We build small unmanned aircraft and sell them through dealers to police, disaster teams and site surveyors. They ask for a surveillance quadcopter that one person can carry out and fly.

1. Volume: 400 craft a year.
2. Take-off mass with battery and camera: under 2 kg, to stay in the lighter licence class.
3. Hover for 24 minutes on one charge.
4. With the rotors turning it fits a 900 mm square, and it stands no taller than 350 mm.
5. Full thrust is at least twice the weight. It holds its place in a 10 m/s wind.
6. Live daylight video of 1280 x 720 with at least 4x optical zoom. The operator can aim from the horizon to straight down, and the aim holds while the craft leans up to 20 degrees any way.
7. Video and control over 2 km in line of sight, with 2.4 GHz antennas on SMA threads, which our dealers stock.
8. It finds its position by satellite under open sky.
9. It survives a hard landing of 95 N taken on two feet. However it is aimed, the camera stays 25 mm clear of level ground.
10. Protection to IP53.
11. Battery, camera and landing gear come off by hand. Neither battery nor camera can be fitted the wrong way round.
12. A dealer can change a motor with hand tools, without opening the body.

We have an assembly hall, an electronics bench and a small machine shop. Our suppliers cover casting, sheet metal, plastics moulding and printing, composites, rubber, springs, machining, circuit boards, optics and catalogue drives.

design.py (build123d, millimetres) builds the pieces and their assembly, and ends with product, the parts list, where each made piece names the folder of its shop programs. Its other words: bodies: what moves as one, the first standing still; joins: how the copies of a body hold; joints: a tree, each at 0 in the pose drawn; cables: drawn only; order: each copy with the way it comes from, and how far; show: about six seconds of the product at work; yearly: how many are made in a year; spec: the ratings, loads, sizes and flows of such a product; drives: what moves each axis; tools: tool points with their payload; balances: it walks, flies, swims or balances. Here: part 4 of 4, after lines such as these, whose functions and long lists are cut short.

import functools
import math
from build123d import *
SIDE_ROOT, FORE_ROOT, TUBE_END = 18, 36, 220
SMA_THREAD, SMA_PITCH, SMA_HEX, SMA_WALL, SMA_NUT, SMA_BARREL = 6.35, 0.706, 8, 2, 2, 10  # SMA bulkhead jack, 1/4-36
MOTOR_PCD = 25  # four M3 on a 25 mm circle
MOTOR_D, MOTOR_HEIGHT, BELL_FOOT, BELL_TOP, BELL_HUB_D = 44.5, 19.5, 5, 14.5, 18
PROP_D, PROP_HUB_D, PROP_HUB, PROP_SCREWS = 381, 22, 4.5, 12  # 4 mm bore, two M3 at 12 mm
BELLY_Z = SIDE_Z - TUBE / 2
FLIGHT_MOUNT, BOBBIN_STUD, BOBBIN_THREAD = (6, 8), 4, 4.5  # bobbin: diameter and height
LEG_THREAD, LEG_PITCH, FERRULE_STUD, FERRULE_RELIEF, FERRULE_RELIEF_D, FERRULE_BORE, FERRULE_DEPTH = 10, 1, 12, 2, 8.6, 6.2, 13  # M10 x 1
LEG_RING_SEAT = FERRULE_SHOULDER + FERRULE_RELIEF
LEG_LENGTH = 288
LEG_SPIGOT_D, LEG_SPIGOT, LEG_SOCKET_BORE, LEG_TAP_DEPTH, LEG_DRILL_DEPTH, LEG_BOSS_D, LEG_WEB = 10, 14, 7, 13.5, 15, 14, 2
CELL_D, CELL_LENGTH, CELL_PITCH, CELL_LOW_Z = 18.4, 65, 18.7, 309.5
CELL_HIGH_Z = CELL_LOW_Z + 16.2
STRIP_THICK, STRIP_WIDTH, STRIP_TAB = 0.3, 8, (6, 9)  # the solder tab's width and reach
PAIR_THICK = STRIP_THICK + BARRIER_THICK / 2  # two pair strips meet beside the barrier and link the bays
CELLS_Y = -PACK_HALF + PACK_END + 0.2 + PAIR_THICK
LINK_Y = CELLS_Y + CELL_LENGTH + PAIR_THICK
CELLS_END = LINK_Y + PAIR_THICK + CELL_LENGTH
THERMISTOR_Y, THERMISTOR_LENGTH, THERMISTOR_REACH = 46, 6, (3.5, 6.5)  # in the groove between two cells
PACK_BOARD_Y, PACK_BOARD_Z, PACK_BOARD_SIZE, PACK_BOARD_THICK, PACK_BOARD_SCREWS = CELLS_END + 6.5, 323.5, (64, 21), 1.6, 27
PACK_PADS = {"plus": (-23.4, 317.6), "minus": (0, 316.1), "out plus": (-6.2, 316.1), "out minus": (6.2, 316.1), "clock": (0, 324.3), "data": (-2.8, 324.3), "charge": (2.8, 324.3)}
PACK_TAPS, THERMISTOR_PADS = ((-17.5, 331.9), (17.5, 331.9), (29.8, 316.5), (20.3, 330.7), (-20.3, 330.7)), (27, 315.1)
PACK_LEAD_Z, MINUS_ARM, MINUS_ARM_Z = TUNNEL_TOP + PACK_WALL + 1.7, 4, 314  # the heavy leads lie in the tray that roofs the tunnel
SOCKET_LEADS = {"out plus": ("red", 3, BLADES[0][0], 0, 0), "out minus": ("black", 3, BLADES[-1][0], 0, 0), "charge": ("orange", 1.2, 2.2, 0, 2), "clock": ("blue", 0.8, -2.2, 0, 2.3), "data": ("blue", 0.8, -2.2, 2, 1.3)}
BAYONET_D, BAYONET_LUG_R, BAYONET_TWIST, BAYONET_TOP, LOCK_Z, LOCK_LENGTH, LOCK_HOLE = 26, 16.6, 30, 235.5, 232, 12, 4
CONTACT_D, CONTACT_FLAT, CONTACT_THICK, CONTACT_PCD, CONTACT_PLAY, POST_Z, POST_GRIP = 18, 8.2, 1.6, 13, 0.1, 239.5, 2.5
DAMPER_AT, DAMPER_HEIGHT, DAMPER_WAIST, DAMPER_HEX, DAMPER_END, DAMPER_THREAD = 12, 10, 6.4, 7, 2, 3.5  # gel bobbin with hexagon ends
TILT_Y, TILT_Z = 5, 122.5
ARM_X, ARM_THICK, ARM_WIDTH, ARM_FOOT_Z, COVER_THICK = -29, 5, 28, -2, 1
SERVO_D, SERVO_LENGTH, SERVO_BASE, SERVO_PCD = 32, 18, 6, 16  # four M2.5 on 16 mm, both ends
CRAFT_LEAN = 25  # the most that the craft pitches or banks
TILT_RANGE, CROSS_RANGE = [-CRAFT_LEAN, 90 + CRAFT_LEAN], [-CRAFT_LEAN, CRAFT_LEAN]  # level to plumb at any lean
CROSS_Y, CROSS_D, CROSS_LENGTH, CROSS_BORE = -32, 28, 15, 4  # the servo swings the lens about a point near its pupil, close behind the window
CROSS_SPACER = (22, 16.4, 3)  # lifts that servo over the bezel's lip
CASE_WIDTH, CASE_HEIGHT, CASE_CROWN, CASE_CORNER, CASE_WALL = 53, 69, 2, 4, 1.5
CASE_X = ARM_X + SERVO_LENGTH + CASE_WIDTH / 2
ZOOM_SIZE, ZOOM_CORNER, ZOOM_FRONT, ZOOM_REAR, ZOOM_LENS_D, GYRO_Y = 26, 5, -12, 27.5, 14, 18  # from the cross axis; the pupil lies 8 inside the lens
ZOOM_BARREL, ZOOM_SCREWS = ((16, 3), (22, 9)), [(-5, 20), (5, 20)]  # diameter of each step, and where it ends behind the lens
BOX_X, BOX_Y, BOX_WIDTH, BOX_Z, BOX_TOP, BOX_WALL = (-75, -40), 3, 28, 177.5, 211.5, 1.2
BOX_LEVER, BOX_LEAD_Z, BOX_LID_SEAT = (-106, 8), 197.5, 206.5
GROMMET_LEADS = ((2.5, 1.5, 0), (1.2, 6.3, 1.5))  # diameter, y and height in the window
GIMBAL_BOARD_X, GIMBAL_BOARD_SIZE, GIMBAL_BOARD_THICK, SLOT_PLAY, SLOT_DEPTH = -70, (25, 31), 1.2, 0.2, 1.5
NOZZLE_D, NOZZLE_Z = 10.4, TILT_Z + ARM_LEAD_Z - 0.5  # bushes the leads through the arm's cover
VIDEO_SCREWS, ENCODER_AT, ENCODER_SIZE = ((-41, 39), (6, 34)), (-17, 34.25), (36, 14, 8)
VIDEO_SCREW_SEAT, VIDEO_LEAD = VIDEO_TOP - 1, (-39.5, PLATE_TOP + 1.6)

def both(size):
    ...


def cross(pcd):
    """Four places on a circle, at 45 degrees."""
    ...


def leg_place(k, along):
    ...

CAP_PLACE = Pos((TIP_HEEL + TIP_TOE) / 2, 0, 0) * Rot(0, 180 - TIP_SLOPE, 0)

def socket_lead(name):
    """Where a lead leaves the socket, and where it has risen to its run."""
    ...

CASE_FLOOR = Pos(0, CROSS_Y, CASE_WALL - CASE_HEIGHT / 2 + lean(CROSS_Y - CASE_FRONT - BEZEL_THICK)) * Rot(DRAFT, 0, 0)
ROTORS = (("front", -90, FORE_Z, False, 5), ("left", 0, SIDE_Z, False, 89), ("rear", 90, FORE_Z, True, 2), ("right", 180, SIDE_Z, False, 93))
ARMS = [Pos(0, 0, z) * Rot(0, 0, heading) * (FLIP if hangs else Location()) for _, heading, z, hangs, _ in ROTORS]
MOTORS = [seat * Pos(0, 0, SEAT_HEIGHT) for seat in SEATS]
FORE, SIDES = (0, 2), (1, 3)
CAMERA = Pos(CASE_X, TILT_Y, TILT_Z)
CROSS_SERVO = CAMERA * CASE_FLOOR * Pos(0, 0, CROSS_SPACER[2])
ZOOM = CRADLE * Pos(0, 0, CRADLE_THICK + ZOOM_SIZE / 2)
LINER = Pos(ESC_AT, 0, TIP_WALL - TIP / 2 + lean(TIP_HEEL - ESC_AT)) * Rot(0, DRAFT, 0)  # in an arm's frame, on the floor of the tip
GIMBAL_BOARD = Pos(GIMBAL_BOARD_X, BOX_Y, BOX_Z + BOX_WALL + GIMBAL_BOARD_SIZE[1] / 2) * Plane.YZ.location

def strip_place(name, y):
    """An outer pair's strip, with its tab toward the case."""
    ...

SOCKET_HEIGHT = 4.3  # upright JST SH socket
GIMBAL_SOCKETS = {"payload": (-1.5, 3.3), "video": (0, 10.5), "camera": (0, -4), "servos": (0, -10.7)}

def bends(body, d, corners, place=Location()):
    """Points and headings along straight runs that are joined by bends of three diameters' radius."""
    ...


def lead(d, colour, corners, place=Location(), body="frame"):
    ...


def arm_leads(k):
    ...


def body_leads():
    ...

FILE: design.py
def pack_leads():
    rear = CELLS_END + PAIR_THICK
    pad = lambda at: (at[0], PACK_BOARD_Y, at[1])
    plus, groove = PACK_PADS["plus"], CELL_HIGH_Z + STRIP_WIDTH / 2
    leads = [lead(3, "black", [(0, CELLS_Y, PACK_LEAD_Z), (0, rear, PACK_LEAD_Z), pad(PACK_PADS["minus"])]), lead(3, "red", [(plus[0], rear, plus[1]), pad(plus)])]
    for name, (colour, d, x, _, rise) in SOCKET_LEADS.items():
        leads.append(lead(d, colour, [*socket_lead(name), (x, rear, PACK_LEAD_Z + rise), pad(PACK_PADS[name])]))
    # the taps are PTFE wires of 30 AWG, soldered on the strips between two cells; they lie in the grooves, and fuse if they are shorted
    flank = lambda reach, y: tuple((strip_place("left", y) * Pos(0, reach, 0)).position)
    high, low = groove + 3.4, groove + 1.6
    taps = ([(-CELL_PITCH, LINK_Y - 1.5, groove), (-CELL_PITCH, LINK_Y - 1.5, high), (-CELL_PITCH, rear, high)], [(CELL_PITCH, CELLS_Y, groove), (CELL_PITCH, CELLS_Y + 5, high), (CELL_PITCH, rear, high)],
            [flank(8, LINK_Y + PAIR_THICK), flank(8, rear)], [(CELL_PITCH, rear, groove)], [(-CELL_PITCH, LINK_Y + PAIR_THICK, groove), (-CELL_PITCH, LINK_Y + 5, low), (-CELL_PITCH, rear, low)])
    leads += [lead(0.8, "white", [*way, pad(at)]) for way, at in zip(taps, PACK_TAPS)]
    return leads + [lead(0.8, "green", [flank(5.8, THERMISTOR_Y + THERMISTOR_LENGTH), flank(5.8, rear), pad(THERMISTOR_PADS)])]


def payload_leads():
    socket = {name: tuple((GIMBAL_BOARD * Pos(x, y, GIMBAL_BOARD_THICK + SOCKET_HEIGHT)).position) for name, (x, y) in GIMBAL_SOCKETS.items()}
    channel, wall, height = ARM_X - ARM_THICK + 1.6, -CASE_WIDTH / 2 + 4.5, NOZZLE_Z
    down = lambda name, y, end: [socket[name], (-62, BOX_Y + y, socket[name][2]), (-54, TILT_Y + y, height), (channel, TILT_Y + y, height), (channel, TILT_Y + y, TILT_Z), (end, TILT_Y + y, TILT_Z)]
    shaft, stator = ARM_X + 2, CASE_FLOOR.position.Z + CROSS_SPACER[2] + SERVO_BASE / 2
    servos = []
    for colour, y, z in (("red", 0.7, 0.65), ("black", 0.7, -0.65)):  # each twisted with one wire of the CAN bus
        lane, x = 0.65 - z, wall + z
        servos.append(lead(1.2, colour, [*down("servos", lane, shaft)[:-2], (channel, TILT_Y + lane, TILT_Z + 3.5), (ARM_X + 0.4, TILT_Y + lane, TILT_Z + 3.5)]))
        onward = bends("frame", 1.2, [(shaft - 1, TILT_Y + 3.4, TILT_Z + z), (shaft + 6, TILT_Y + y, TILT_Z + z)])
        onward += bends("camera", 1.2, [(-CASE_WIDTH / 2, y, z), (x, y, z), (x, y, stator + z), (-CROSS_D / 2 + 4, CROSS_Y + 9.8, stator + z)], CAMERA)
        servos.append({"d": 1.2, "finish": f"{colour} rubber", "through": onward})
    video = bends("frame", 1.2, down("camera", -1.3, shaft)) + bends("camera", 1.2, [(-CASE_WIDTH / 2, -0.7, 0), (wall, -0.7, 0), (wall, -0.7, 27), (wall, 14, 27), (0, 14, 27), (0, 6, 27)], CAMERA)
    video += bends("zoom", 1.2, [(0, 7, 23), (0, 0, 20), (0, 0, ZOOM_SIZE / 2)], ZOOM)
    encoder, (notch_x, notch_z), (d, y, z) = ENCODER_AT[0] - ENCODER_SIZE[0] / 2 + 1.5, VIDEO_LEAD, GROMMET_LEADS[1]
    neck = (-4.5, socket["payload"][1])
    return [
        lead(GROMMET_LEADS[0][0], "black", [(*neck, BAYONET_TOP - CONTACT_THICK), (*neck, socket["payload"][2]), socket["payload"]]),
        lead(d, "black", [socket["video"], (-62.5, BOX_Y + 0.5, socket["video"][2]), (-58.5, y, BOX_LEAD_Z + z), (notch_x, y, BOX_LEAD_Z + z), (notch_x, 14, notch_z), (notch_x, 32, notch_z), (encoder, 32, notch_z + 1)]),
        *servos,
        {"d": 1.2, "finish": "black rubber", "through": video},
        lead(0.8, "black", [(0, GYRO_Y - 6, ZOOM_SIZE / 2 + 0.7), (0, 5, ZOOM_SIZE / 2 + 0.4)], ZOOM, "zoom"),
    ]


# ---------------------------------------------------------------- order of assembly
def copies(name, first, last=None):
    return [f"{name}-{n}" for n in range(first, (last or first) + 1)]


def heading_of(place, x, y, z):
    return [round(v, 4) for v in (place * Pos(x, y, z)).position - place.position]


def put(names, way=None, travel=20, **more):
    names = [names] if isinstance(names, str) else names
    return {"put": names, **({"from": list(way), "travel": travel} if way else {}), **more}


def group(name, steps, way, travel, **more):
    return [{"group": name, "steps": steps}, put("@" + name, way, travel, **more)]


UP, DOWN, LEFT, RIGHT, REAR, FRONT = (0, 0, 1), (0, 0, -1), (1, 0, 0), (-1, 0, 0), (0, 1, 0), (0, -1, 0)
TUBES = ("Front tube-1", "Side tube-1", "Rear tube-1", "Side tube-2")
ENDS = ("Tip cap-1", "Red lens-1", "Tip cap-2", "Green lens-1")
PROPELLERS = ("Propeller CW-1", "Propeller CCW-1", "Propeller CW-2", "Propeller CCW-2")


def arm_steps(k):
    n, side, name, arm = k + 1, k // 2 + 1, ROTORS[k][0], ARMS[k]
    inward, outward, up, down, slant = heading_of(arm, -1, 0, 0), heading_of(arm, 1, 0, 0), heading_of(arm, 0, 0, 1), heading_of(arm, 0, 0, -1), heading_of(arm * CAP_PLACE, 0, 0, 1)
    motor = [put([f"Motor base-{n}", f"Motor stator-{n}", f"Motor bell-{n}", *copies("Motor bearing", 2 * n - 1, 2 * n)]), put(f"Motor seat-{n}", down), put(copies("Motor screw", 4 * n - 3, 4 * n), down)]
    along, controller = heading_of(arm * LINER, 1, 0, 0), [put(f"Speed controller-{n}"), put(f"Motor connector-{n}", up)]
    boot = [put(f"Lead boot-{n}"), put(f"Lead potting-{n}", in_place="poured")]  # it is potted on the motor's leads, and goes on and off with the motor
    steps = [put(f"Arm tip-{n}"), put(TUBES[k], inward, 35), put(f"Root plug-{n}", inward, 35), put(f"Liner-{n}", along, 85), *group(f"{name} controller", controller, along, 85),
             *group(f"{name} boot", boot, up, 20), *group(f"{name} motor", motor, up, 20), put(copies("Seat screw", 2 * n - 1, 2 * n), down, 40)]
    if k in FORE:
        steps += [put(ENDS[k], slant), put(f"Arm seal-{side}", in_place="wound")]
    else:
        steps += group(f"{name} light", [put(ENDS[k]), put(f"Light board-{side}", [-v for v in slant])], slant, 20)
        steps += group(f"{name} antenna mount", [put(f"Antenna mount-{side}"), put(f"Antenna jack-{side}", UP, 35), put(f"Jack nut-{side}", DOWN)], DOWN, 20)
    if name == "front":
        steps.append(put([*copies("Narrow tape", 1, 2), "Wide tape-1"], in_place="wound"))
    if name == "rear":
        steps += [put("Pod saddle-1", UP), put("Port potting-1", in_place="poured"), put("Ground disc-1", UP), put(["Compass receiver-1", "Satellite receiver-1", "Pod gasket-1"], UP),
                  put("Pod cover-1", UP), put(copies("Pod screw", 1, 4), DOWN)]
    return group(f"{name} arm", steps, outward, 90)


def leg_steps(k):
    n, down = k + 1, heading_of(leg_place(k, 0), 0, 0, -1)
    return group(f"leg {n}", [put(f"Ferrule-{n}"), put(f"Leg ring-{n}", [-v for v in down]), put(f"Leg-{n}", down), put(f"Foot-{n}", down)], down, 20)


def payload_steps():
    up, down = heading_of(CROSS_SERVO, 0, 0, 1), heading_of(CROSS_SERVO, 0, 0, -1)
    stage = [put(["Cross stator-1", "Cross rotor-1"]), put("Cradle-1", up), put(copies("Cradle screw", 1, 4), up), put("Zoom module-1", up), put(copies("Zoom screw", 1, 2), down), put("Camera gyro-1", up),
             put("Cross spacer-1", down)]
    camera = [put("Camera case-1"), put("Trim weight-1", FRONT, 100), put(["Servo stator-1", "Servo rotor-1"], RIGHT), put(copies("Servo screw", 5, 8), path=[[12, 0, 0], [0, -70, 0]]),
              *group("zoom stage", stage, FRONT, 80), put(copies("Cross screw", 1, 4), down),
              *group("bezel", [put("Bezel-1"), put("Window-1", FRONT), put("Bezel seal-1", in_place="wound")], FRONT, 25), put("Case screw-1", RIGHT), put("Case screw-2", LEFT),
              *group("idler", [put("Bearing cup-1"), put(["Idler outer ring-1", "Idler inner ring-1"], LEFT), put("Pivot pin-1", LEFT)], LEFT, 20),
              put("Motor arm-1", RIGHT), put(copies("Servo screw", 1, 4), RIGHT), put("Arm cover-1", RIGHT), put(copies("Cover screw", 1, 5), RIGHT)]
    box = [put("Control box-1"), put(copies("Insert M2", 1, 2), UP), put("Box gasket-1", UP), put("Nozzle seal-1", LEFT), put("Gimbal board-1", UP)]
    # no torque passes through the gel: on the bare plate a 7 mm spanner holds each damper's lower end, and then the neck's pockets hold the upper ones
    steps = [put("Gimbal plate-1"), put(copies("Damper", 1, 4), UP), put(copies("Damper screw", 1, 4), DOWN), *group("neck", [put("Neck-1"), put("Payload pads-1", UP)], UP, 20),
             put(copies("Damper screw", 5, 8), UP, 40), put("Drop stop-1", DOWN), put("Stop screw-1", DOWN),
             put("Encoder gasket-1", UP, 50), put("Video encoder-1", UP, 50), put("Encoder cover-1", UP, 50), put(copies("Encoder screw", 1, 2), UP),
             *group("camera", camera, DOWN, 90), put(copies("Yoke screw", 1, 2), UP), put("Pivot screw-1", LEFT), *group("control box", box, RIGHT, 30),
             put(copies("Box screw", 1, 2), UP), *group("control lid", [put("Control lid-1"), put("Lid grommet-1", DOWN)], UP, 30), put(copies("Lid screw", 1, 2), UP, 30)]
    return group("payload", steps, DOWN, 40, turn={"at": [0, 0, BELLY_Z], "axis": [0, 0, 1], "angle": -BAYONET_TWIST})


def bay_steps(n, bridge, inward, end_strip, inner_strips):
    """A bay is welded by itself, with both its faces open to the beam."""
    right, middle, left = (copies("Cell", 6 * n - k, 6 * n - k + 1) for k in (5, 3, 1))
    return [put(bridge), *[put(name, inward) for name in middle], put(f"Cell wrap-{n}", in_place="wound"), *[put(name, inward) for name in left], put(right[0], RIGHT), put(right[1], DOWN),
            put(end_strip, [-v for v in inward]), put(inner_strips, inward)]


def battery_steps():
    front = bay_steps(1, "Bridge strip-1", REAR, "Minus strip-1", ["Bridge strip-2", "Pair strip-1"])
    rear = bay_steps(2, "Bridge strip-4", FRONT, "Pair strip-3", ["Bridge strip-3", "Pair strip-2"])
    # the socket is soldered and potted in its tray, and cells, tray and board go into the case as one wired block: no strip passes a lead
    socket = [put("Lead tray-1"), put("Blade socket-1", DOWN), put("Socket potting-1", in_place="poured")]
    cells = [*front, put("Bay barrier-1", REAR), *group("rear bay", rear, REAR, 20), put("Cell thermistor-1", heading_of(strip_place("left", 0), 0, 1, 0)), *group("wired socket", socket, DOWN, 25),
             put("Pack frame-1", REAR), put("Pack board-1", REAR), put(copies("Board screw", 9, 10), REAR)]
    steps = [put("Battery case-1"), *group("cells", cells, REAR, 155), *group("pack cap", [put("Battery cap-1"), put("Power key-1", FRONT)], REAR, 20)]
    return group("battery", steps, FRONT, 160)


ORDER = [
    put("Hull-1"), put("Insert M3-1", DOWN), put("Insert M3-2", REAR, 10), put(copies("Insert M3", 3, 6), UP, 50), put(["Vent membrane-1", *copies("Well seal", 1, 2), *copies("Sink seal", 1, 2)], UP, 50),
    put("Tether eye-1", DOWN), put("Payload contacts-1", DOWN),
    *[put(f"Leg socket-{k + 1}", heading_of(leg_place(k, 0), 0, 0, -1)) for k in range(4)],
    *[step for k in range(4) for step in arm_steps(k)],
    put("Belly plate-1", DOWN), put(copies("Belly screw", 1, 4), DOWN, 45),
    *group("power board", [put("Power board-1"), put([*copies("Arm connector", 1, 4), "Battery connector-1"], UP)], UP, 50),
    put(["Data radio-1", "Video radio-1"], UP, 50), put(copies("Board screw", 1, 8), UP, 50),
    *group("spine", [put("Spine plate-1"), put(copies("Clinch nut", 1, 4), UP), put(copies("Clinch nut", 5, 12), DOWN)], UP, 30), put(copies("Arm bolt", 1, 4), DOWN, 40),
    put(copies("Flight board mount", 1, 4), UP), put("Flight board-1", UP), put(copies("Flight board screw", 1, 4), UP),
    *group("lid", [put("Canopy-1"), put("Gasket-1", DOWN, 30), put("Battery rail-1", UP), put(["Blade plug-1", *copies("Rail pad", 1, 2)], UP), put("Slot potting-1", in_place="poured")], UP, 40),
    put(copies("Rail screw", 1, 4), UP, 35), put(copies("Rim screw", 1, 4), DOWN, 30),
    *payload_steps(), put("Lock screw-1", REAR, 80),
    *[step for k in range(4) for step in leg_steps(k)], put(copies("Antenna", 1, 2), DOWN),
    *[step for k in range(4) for way in [DOWN if ROTORS[k][3] else UP] for step in (put(PROPELLERS[k], way), put(copies("Propeller screw", 2 * k + 1, 2 * k + 2), way))],
    *battery_steps(),
]

# Every machine screw has a nylon locking patch, and is listed plain
JOINS = [
    *[[f"Clinch nut-{n}", "Spine plate-1", "press"] for n in range(1, 13)],
    # the knurled inserts are set hot, and the plastic flows round them
    *[[name, "Hull-1", "press"] for name in copies("Insert M3", 1, 6)],
    *[[name, "Control box-1", "press"] for name in copies("Insert M2", 1, 2)],
    # only the lower half of each connector is soldered; the upper half is on its leads and pulls off
    *[[name, "Power board-1", "solder"] for name in (*copies("Arm connector", 1, 4), "Battery connector-1")],
    *[[f"Motor connector-{n}", f"Speed controller-{n}", "solder"] for n in range(1, 5)],
    # epoxy
    *[[name, "Hull-1", "glue"] for name in ("Payload contacts-1", *copies("Leg socket", 1, 4))],
    *[join for k in range(4) for n in [k + 1] for join in (
        [f"Arm tip-{n}", TUBES[k], "glue"], [f"Root plug-{n}", TUBES[k], "glue"], [f"Liner-{n}", f"Arm tip-{n}", "glue"], [f"Leg-{n}", f"Ferrule-{n}", "glue"])],
    *[[f"Antenna mount-{n}", f"Side tube-{n}", "glue"] for n in (1, 2)],
    ["Pod saddle-1", "Rear tube-1", "glue"], ["Blade plug-1", "Battery rail-1", "glue"], ["Blade socket-1", "Battery case-1", "glue"], ["Battery cap-1", "Battery case-1", "glue"],
    ["Blade socket-1", "Lead tray-1", "glue"], ["Power key-1", "Battery cap-1", "glue"],
    ["Lead tray-1", "Battery case-1", "glue"],  # a bead along both inside corners of the tunnel, laid through its open underside
    ["Payload pads-1", "Neck-1", "glue"], ["Window-1", "Bezel-1", "glue"], ["Bearing cup-1", "Camera case-1", "glue"],
    # a soft sealant, which keeps rain out of the tips, and is peeled off to change a motor or a speed controller
    *[[name, f"Arm tip-{k + 1}", "glue"] for k in range(4) for name in (ENDS[k], f"Lead boot-{k + 1}")],
    *[[f"Light board-{n}", ENDS[2 * n - 1], "glue"] for n in (1, 2)], ["Battery rail-1", "Canopy-1", "glue"],
    # potting
    *[[f"Lead potting-{n}", f"Lead boot-{n}", "glue"] for n in range(1, 5)],
    ["Port potting-1", "Pod saddle-1", "glue"], ["Slot potting-1", "Canopy-1", "glue"], ["Slot potting-1", "Battery rail-1", "glue"], ["Socket potting-1", "Lead tray-1", "glue"],
    # self-adhesive, or on double-sided tape
    *[[name, "Hull-1", "glue"] for name in ("Vent membrane-1", *copies("Well seal", 1, 2), *copies("Sink seal", 1, 2))], ["Gasket-1", "Canopy-1", "glue"], ["Arm seal-1", "Front tube-1", "glue"], ["Arm seal-2", "Rear tube-1", "glue"],
    *[[name, "Front tube-1", "glue"] for name in (*copies("Narrow tape", 1, 2), "Wide tape-1")],
    *[[name, "Ground disc-1", "glue"] for name in ("Compass receiver-1", "Satellite receiver-1", "Pod gasket-1")], ["Video encoder-1", "Gimbal plate-1", "glue"], ["Camera gyro-1", "Zoom module-1", "glue"],
    *[[f"Speed controller-{n}", f"Liner-{n}", "glue"] for n in range(1, 5)], *[[name, "Battery rail-1", "glue"] for name in copies("Rail pad", 1, 2)],
    ["Box gasket-1", "Control box-1", "glue"], ["Nozzle seal-1", "Control box-1", "glue"], ["Encoder gasket-1", "Gimbal plate-1", "glue"], ["Bezel seal-1", "Bezel-1", "glue"],
    ["Cross spacer-1", "Cross stator-1", "glue"], ["Trim weight-1", "Camera case-1", "glue"],
    ["Bay barrier-1", "Bridge strip-2", "glue"], *[[f"Cell wrap-{n}", f"Cell-{6 * n - k}", "glue"] for n in (1, 2) for k in (2, 3)],
    # neutral silicone
    *[[name, "Battery case-1", "glue"] for name in copies("Cell", 1, 12)], *[[name, "Cell thermistor-1", "glue"] for name in copies("Cell", 11, 12)],
    ["Pack frame-1", "Bridge strip-4", "glue"], ["Pack frame-1", "Pair strip-3", "glue"], ["Lid grommet-1", "Control lid-1", "glue"], *[["Lead tray-1", name, "glue"] for name in copies("Cell wrap", 1, 2)],
    # laser welds; the two bays are then soldered together by their tabs, which stand in the groove along the left flank
    *[[strip, f"Cell-{n}", "weld"] for strip, cells in (("Minus strip-1", (1, 2)), ("Bridge strip-2", (1, 2, 3, 4)), ("Bridge strip-1", (3, 4, 5, 6)), ("Pair strip-1", (5, 6)),
                                                        ("Pair strip-2", (11, 12)), ("Bridge strip-4", (9, 10, 11, 12)), ("Bridge strip-3", (7, 8, 9, 10)), ("Pair strip-3", (7, 8))) for n in cells],
    ["Pair strip-1", "Pair strip-2", "solder"],
    ["Battery case-1", "Battery rail-1", "snap"],
    *[[f"Foot-{n}", f"Leg-{n}", "press"] for n in range(1, 5)],
    ["Idler outer ring-1", "Bearing cup-1", "press"],
]


# ---------------------------------------------------------------- product
BLACK, WHITE, ANODISED, CARBON = "#1c1d20 plastic", "#f2f3f5 plastic", "#17181b anodised", "#202124 plastic"
MOTOR_NAME = "outrunner brushless motor 4004, 300 rpm/V, 24 V 9 A peak, with two 684 bearings"
SERVO_NAME = "direct-drive brushless gimbal servo 3218, 12 V 0.6 A, with magnetic encoder, CAN driver, 8 mm hollow shaft and end stop"
CROSS_NAME = "direct-drive brushless gimbal servo 2815, 12 V 0.3 A, with magnetic encoder, CAN driver and end stop"


def made(name, material="PA12", finish=BLACK, folder=None):
    return {name: {"folder": folder or name.lower().replace(" ", "_"), "material": material, "finish": finish}}


def bought(name, what, finish, material, grams, **more):
    return {name: {"bought": what, "finish": finish, "material": material, "grams": grams, **more}}


def thread(male, d, pitch, start, end, at=((0, 0),)):
    return [{"male": male, "d": d, "pitch": pitch, "from": [x, y, start], "to": [x, y, end]} for x, y in at]


def bobbin_threads(size):
    return thread(True, 3, 0.5, size[1], size[1] + BOBBIN_STUD) + thread(False, 3, 0.5, 0, BOBBIN_THREAD)


PIECES = {}

for piece in (
    *[made(name) for name in ("Lead boot", "Antenna mount", "Pod saddle", "Pod cover", "Battery rail", "Neck", "Bezel", "Control box", "Control lid", "Encoder cover", "Cross spacer")],
    made("Battery case"), made("Battery cap"), made("Pack frame"), made("Lead tray"),  # in a flame-retardant grade
    made("Hull", "PA6-GF30"), made("Root plug", "PA6-GF30"), made("Canopy", "ASA", WHITE), made("Camera case", "ASA"),
    made("Arm tip", "PA6-GF30", "#27282b plastic"),
    made("Tip cap", "PC"), made("Liner", "aluminium 5052-H32", "aluminium"), made("Bay barrier", "card", "card"),
    *[made(name, "foam", "black rubber") for name in ("Well seal", "Sink seal", "Box gasket", "Nozzle seal", "Lid grommet", "Encoder gasket", "Pod gasket")],
    made("Red lens", "PC", "#f3d9d4 plastic", "tip_cap"), made("Green lens", "PC", "#d5efe4 plastic", "tip_cap"),  # tinted and translucent
    *[made(name, "aluminium 6061-T6", ANODISED) for name in ("Belly plate", "Motor seat", "Motor arm", "Leg socket", "Ferrule", "Bearing cup")],
    *[made(name, "aluminium 5052-H32", ANODISED) for name in ("Spine plate", "Gimbal plate", "Arm cover", "Cradle", "Ground disc", "Drop stop")],
    made("Pivot pin", "stainless steel 303", "blackened steel"),
    *[made(name, "copper", "steel") for name in ("Pair strip", "Bridge strip", "Minus strip")],  # bought as nickel-plated strip
    *[made(name, "FR4", "green plastic") for name in ("Power board", "Flight board", "Pack board", "Gimbal board", "Light board")],
    *[bought(name, f"carbon-epoxy square tube 24 x 24 x 1, E 65 GPa, cut to {TUBE_END - root} and drilled by its supplier", CARBON, "carbon fibre", grams)
      for name, root, grams in (("Front tube", FORE_ROOT, 25.2), ("Rear tube", FORE_ROOT, 25), ("Side tube", SIDE_ROOT, 27.5))],
    bought("Leg", f"pultruded carbon-epoxy tube 6 x 4, E 120 GPa, cut to {LEG_LENGTH}", CARBON, "carbon fibre", 7),
    bought("Motor base", MOTOR_NAME, ANODISED, "aluminium 6061-T6", 5, threads=thread(False, 3, 0.5, 0, 4, cross(MOTOR_PCD))),
    bought("Motor stator", MOTOR_NAME, "copper", "copper", 26),
    bought("Motor bearing", MOTOR_NAME, "steel", "bearing steel 100Cr6", 1),
    bought("Motor bell", MOTOR_NAME, ANODISED, "aluminium 6061-T6", 21, threads=thread(False, 3, 0.5, MOTOR_HEIGHT, MOTOR_HEIGHT - 4.5, [(x, 0) for x in both(PROP_SCREWS)])),
    *[bought(f"Propeller {hand}", f"carbon propeller 15 x 5 inch, {hand}", "#2c2d2d plastic", "carbon fibre", 21) for hand in ("CW", "CCW")],
    bought("Speed controller", "sensorless speed controller 6S 20 A, lacquered, with thermal tape", "green plastic", "FR4", 7),
    bought("Servo stator", SERVO_NAME, ANODISED, "aluminium 6061-T6", 22, threads=thread(False, 2.5, 0.45, 0, 4.5, cross(SERVO_PCD))),
    bought("Servo rotor", SERVO_NAME, ANODISED, "aluminium 6061-T6", 14, threads=thread(False, 2.5, 0.45, SERVO_LENGTH, SERVO_LENGTH - 4.5, cross(SERVO_PCD))),
    bought("Cross stator", CROSS_NAME, ANODISED, "aluminium 6061-T6", 15, threads=thread(False, 2.5, 0.45, 0, 4.5, cross(SERVO_PCD))),
    bought("Cross rotor", CROSS_NAME, ANODISED, "aluminium 6061-T6", 10, threads=thread(False, 2.5, 0.45, CROSS_LENGTH, CROSS_LENGTH - 4.5, cross(SERVO_PCD))),
    bought("Zoom module", "camera block 1280 x 720, quarter-inch sensor, 5x optical zoom 3.3 to 16.5 mm, 12 V 2 W", "#15171c plastic", "ABS", 32,
           threads=thread(False, 2, 0.4, -ZOOM_SIZE / 2, 4.5 - ZOOM_SIZE / 2, ZOOM_SCREWS)),
    bought("Trim weight", "self-adhesive steel balance weight 20 g", "zinc steel", "mild steel S235", 20),
    bought("Camera gyro", "six-axis inertial sensor module 3.3 V", "green plastic", "FR4", 1),
    bought("Window", "coated optical window 41 x 1.5", "#101c38 plastic", "glass", 5),
    bought("Video encoder", "H.264 video encoder module 12 V 1.5 W, with picture levelling from a serial attitude input", "steel", "FR4", 7),
    bought("Data radio", "telemetry radio module 5 V 1.5 W with heat sink", "aluminium", "FR4", 14),
    bought("Video radio", "video link radio module 12 V 2 W with heat sink", "aluminium", "FR4", 14),
    bought("Compass receiver", "satellite receiver module with 25 mm patch and compass, 5 V, lacquered", "#c9b99a plastic", "FR4", 12),
    bought("Satellite receiver", "satellite receiver module with 25 mm patch, 5 V, lacquered", "#c9b99a plastic", "FR4", 12),
    bought("Antenna", "dipole antenna 2.4 GHz with SMA plug", BLACK, "TPE", 7, threads=thread(False, SMA_THREAD, SMA_PITCH, 0, 7)),
    bought("Antenna jack", "SMA bulkhead jack with coaxial lead", "brass", "brass C360", 3, threads=thread(True, SMA_THREAD, SMA_PITCH, 0, SMA_BARREL)),
    bought("Jack nut", "SMA nut 1/4-36", "brass", "brass C360", 0.4, threads=thread(False, SMA_THREAD, SMA_PITCH, 0, SMA_NUT)),
    bought("Arm connector", "XT30 plug and socket, 30 A", "yellow plastic", "PA6", 2),
    bought("Battery connector", "XT60 plug and lying XT60PW board socket, 60 A", "yellow plastic", "PA6", 7),
    bought("Motor connector", "MR30 plug and socket, three poles, 30 A", "yellow plastic", "PA6", 2),
    *[bought(f"Blade {half}", f"battery blade {half}, two power poles of 40 A and three poles of 5 A, with floating contacts", BLACK, "PA6", 3) for half in ("plug", "socket")],
    bought("Cell thermistor", "NTC thermistor 10k, bead on leads", "white rubber", "silicone", 0.1),
    bought("Cell wrap", "self-adhesive fish paper 65 x 0.25", "#55705c paint", "card", 1.1, flexible=True),
    bought("Rail pad", "self-adhesive microcellular urethane pad 8 x 32 x 3, 45 kPa at 25%, with a slip film", "black rubber", "foam", 0.25),
    bought("Payload contacts", "spring-pin connector, ten poles, 2 A, 2 mm stroke", BLACK, "PA6", 1.5), bought("Payload pads", "target disc for spring pins, ten poles", "brass", "FR4", 1),
    bought("Flight board mount", "silicone bobbin mount 6 x 8, M3", "black rubber", "silicone", 0.9, threads=bobbin_threads(FLIGHT_MOUNT)),
    bought("Damper", "silicone gel bobbin mount 7 x 10 with hexagon ends, M3, 3 N/mm", "black rubber", "silicone", 1.5,
           threads=thread(False, 3, 0.5, 0, DAMPER_THREAD) + thread(False, 3, 0.5, DAMPER_HEIGHT, DAMPER_HEIGHT - DAMPER_THREAD)),
    bought("Foot", "rubber end cap for 6 mm tube", "black rubber", "rubber", 0.4),
    bought("Gasket", "self-adhesive soft EPDM sponge strip 2.5 x 2.5", "black rubber", "foam", 0.6),
    bought("Arm seal", "self-adhesive EPDM sponge tape 7 x 1", "black rubber", "foam", 0.15),
    bought("Bezel seal", "self-adhesive EPDM sponge tape 3 x 1", "black rubber", "foam", 0.15),
    *[bought(name, "polyurethane potting compound", "black rubber", "rubber", grams) for name, grams in (("Lead potting", 0.15), ("Port potting", 0.15), ("Slot potting", 0.3), ("Socket potting", 0.15))],
    bought("Power key", "sealing key cap 6 mm with flange, for a tactile switch", "black rubber", "rubber", 0.1),
    bought("Vent membrane", "self-adhesive vent membrane 10 mm", "white plastic", "fabric", 0.1),  # expanded PTFE
    bought("Narrow tape", "retro-reflective film tape 10 mm", WHITE, "PVC", 0.3), bought("Wide tape", "retro-reflective film tape 16 mm", WHITE, "PVC", 0.4),
    bought("Tether eye", "eye bolt M3", "blackened steel", "stainless steel 304", 1, threads=thread(True, 3, 0.5, 0, 4)),
    bought("Lock screw", "knurled thumb screw M3x12", ANODISED, "aluminium 6061-T6", 0.9, threads=thread(True, 3, 0.5, 0, -LOCK_LENGTH)),
    bought("Cell", "lithium-ion cell 18650, 3.6 V 2.5 Ah 20 A, in a steel can with sleeve and insulating ring", "#2f8f5a paint", "steel DC01", 45),
    {name: {"bought": what} for name, what in (
        ("Clinch nut", "CLINCH M3"), ("Insert M3", "INSERT M3x4"), ("Insert M2", "INSERT M2x4"), ("Idler outer ring", "BEARING 684"), ("Idler inner ring", "BEARING 684"),
        ("Leg ring", "ORING 8.5x1.5"), ("Belly screw", "ISO10642 M3x35"), ("Arm bolt", "ISO7380 M3x30"), ("Flight board screw", "ISO7380 M3x5"), ("Damper screw", "ISO7380 M3x5"), ("Seat screw", "ISO7380 M3x8"), ("Motor screw", "ISO7380 M3x8"),
        ("Propeller screw", "ISO7380 M3x8"), ("Rail screw", "ISO10642 M3x25"), ("Yoke screw", "ISO7380 M2.5x8"), ("Servo screw", "ISO7380 M2.5x5"),
        ("Pivot screw", "ISO7380 M2.5x6"), ("Cover screw", "ISO7045 M2x5"), ("Zoom screw", "ISO7045 M2x5"), ("Lid screw", "ISO7045 M2x20"), ("Encoder screw", "ISO7045 M2x16"), ("Cradle screw", "ISO10642 M2.5x5"),
        ("Board screw", "TAPPING 2.2x6.5"), ("Pod screw", "TAPPING 2.2x6.5"), ("Case screw", "TAPPING 2.2x6.5"), ("Box screw", "TAPPING 2.2x6.5"),
        ("Rim screw", "TAPPING 2.2x6.5"), ("Stop screw", "TAPPING 2.2x6.5"), ("Cross screw", "ISO7380 M2.5x8"))},
):
    PIECES.update(piece)
for bright in ("Cover screw", "Case screw"):
    PIECES[bright]["finish"] = "stainless steel"
PIECES["Ferrule"]["threads"] = thread(True, LEG_THREAD, LEG_PITCH, FERRULE_STUD, LEG_RING_SEAT)
PIECES["Leg socket"]["threads"] = thread(False, LEG_THREAD, LEG_PITCH, LEG_RING_SEAT, LEG_TAP_DEPTH)
SPIN = lambda turns: {f"{row[0]} rotor": 360 * turns * (-1 if k in FORE else 1) for k, row in enumerate(ROTORS)}

product = {
    "name": "Surveillance quadcopter",
    "yearly": 400,
    "pieces": PIECES,
    "bodies": {
        "frame": ["Hull-1"],
        **{f"{row[0]} propeller": [f"Motor bell-{k + 1}", PROPELLERS[k], *copies("Propeller screw", 2 * k + 1, 2 * k + 2)] for k, row in enumerate(ROTORS)},
        "camera": ["Camera case-1", "Bezel-1", "Window-1", "Bezel seal-1", "Servo rotor-1", "Cross stator-1", "Bearing cup-1", "Idler outer ring-1", "Cross spacer-1", "Trim weight-1",
                   *copies("Case screw", 1, 2), *copies("Servo screw", 5, 8), *copies("Cross screw", 1, 4)],
        "zoom": ["Cradle-1", "Zoom module-1", "Camera gyro-1", "Cross rotor-1", *copies("Zoom screw", 1, 2), *copies("Cradle screw", 1, 4)],
    },
    "joins": JOINS,
    "joints": [
        *[{"name": f"{row[0]} rotor", "type": "hinge", "on": "frame", "moves": f"{row[0]} propeller", "at": [round(v, 3) for v in motor.position], "axis": [0, 0, 1]} for row, motor in zip(ROTORS, MOTORS)],
        {"name": "tilt", "type": "hinge", "on": "frame", "moves": "camera", "at": [CASE_X, TILT_Y, TILT_Z], "axis": [1, 0, 0], "range": TILT_RANGE},
        # square to the tilt axis and to the lens: it takes out the craft's yaw when the camera looks ahead, and its bank when the camera looks down;
        # the rest of the lean only turns the view, which the video encoder levels
        {"name": "cross axis", "type": "hinge", "on": "camera", "moves": "zoom", "at": [round(v, 3) for v in ZOOM.position], "axis": heading_of(ZOOM, 0, 0, 1), "range": CROSS_RANGE},
    ],
    "drives": [
        *[{"joint": f"{row[0]} rotor", "by": [f"Motor stator-{k + 1}", f"Motor bell-{k + 1}"], "rated": 0.19, "peak": 0.28, "speed": 30000, "brake": False} for k, row in enumerate(ROTORS)],
        {"joint": "tilt", "by": ["Servo stator-1", "Servo rotor-1"], "rated": 0.05, "peak": 0.1, "speed": 180, "brake": False},
        {"joint": "cross axis", "by": ["Cross stator-1", "Cross rotor-1"], "rated": 0.02, "peak": 0.04, "speed": 180, "brake": False},
    ],
    "tools": [{"on": "Zoom module-1", "at": [round(v, 1) for v in (ZOOM * Pos(0, ZOOM_FRONT, 0)).position], "payload_kg": 0}],
    "balances": True,
    # Pack, 21.6 V (25.2 V full), 9 A in hover and 37 A peak: 6S2P cells, pack board with three 20 A fuses, shunts, discharge switch and cell monitor, blade connector, 14 AWG pair, XT60, power board.
    #   The key on the pack wakes the monitor, which closes the switch. It reports each pair's voltage, the current and the cells' temperature, and the flight board lands the craft.
    #   With the rotors stopped (under 1.5 A for a minute) and a pair under 3.3 V, or when the key is held, the switch opens and the monitor sleeps on about 1 uA.
    #   In flight only a short circuit, 80 A or a pair under 2 V opens it.
    #   The pack is charged off the craft with 2.5 A, by a pole of its own (orange lead), through a 5 A fuse and a switch in the plus line that the monitor opens.
    #   The key, or pulling the battery, cuts every drive; the controllers also stop when their signal is lost. The payload is changed with the battery off.
    # Rotors, 21.6 V, 9 A peak each: power board, XT30, 18 AWG pair in the arm, 20 A speed controller in the tip, MR30, three phase leads through the boot. Throttle comes by the white lead.
    #   Seen from its propeller, the front motor turns clockwise and the others counter-clockwise; the phase leads are alike, so the front controller is set to reverse.
    # 12 V, 3 A, from the power board: video radio; side lights (yellow leads, switched by the flight board); payload contacts, neck lead, gimbal board.
    #   The plugs of video radio and payload have five poles and one pin-out; the arms' signal plugs have two (front), three (rear), four (right) and six (left), and spare poles stay empty.
    #   The gimbal board feeds both servos (CAN lead through the hollow shaft), the zoom module with its gyro (second lead) and the video encoder,
    #   to which it also sends the camera's attitude for each video frame.
    # 5 V, 3 A, from the power board by the grey lead: flight board (3.3 V for processor, inertial sensor, barometer, log memory), data radio, both satellite receivers (purple leads).
    #   Only the front receiver has a compass; it lies 65 mm from the rear speed controller.
    # Each radio reaches its antenna by a grey coaxial lead. Blue leads: the pack's data bus and the payload's CAN bus. Green lead: video from payload to radio.
    "cables": [*[cable for k in range(4) for cable in arm_leads(k)], *body_leads(), *pack_leads(), *payload_leads()],
    "order": ORDER,
    "show": [
        {"light": True, "seconds": 0.5},
        {"move": SPIN(2), "seconds": 1},
        {"move": {**SPIN(8), "tilt": 90}, "seconds": 2, "steady": True},
        {"move": {**SPIN(11), "tilt": 60, "cross axis": CRAFT_LEAN}, "seconds": 1, "steady": True},
        {"move": {**SPIN(14), "tilt": -20, "cross axis": -CRAFT_LEAN}, "seconds": 1, "steady": True},
        {"move": {**SPIN(17), "tilt": 0, "cross axis": 0}, "seconds": 1, "steady": True},
    ],
    "spec": {
        "grams": 1940,
        "volts": 21.6, "watts": 200, "ip": 53, "run_hours": 0.4,
        "loads": [{"on": f"Motor seat-{n}", "newtons": 13, "way": [0, 0, 1]} for n in range(1, 5)] + [{"on": "Hull-1", "newtons": 95, "way": [0, 0, -1]}],  # full thrust; a hard landing
    },
}
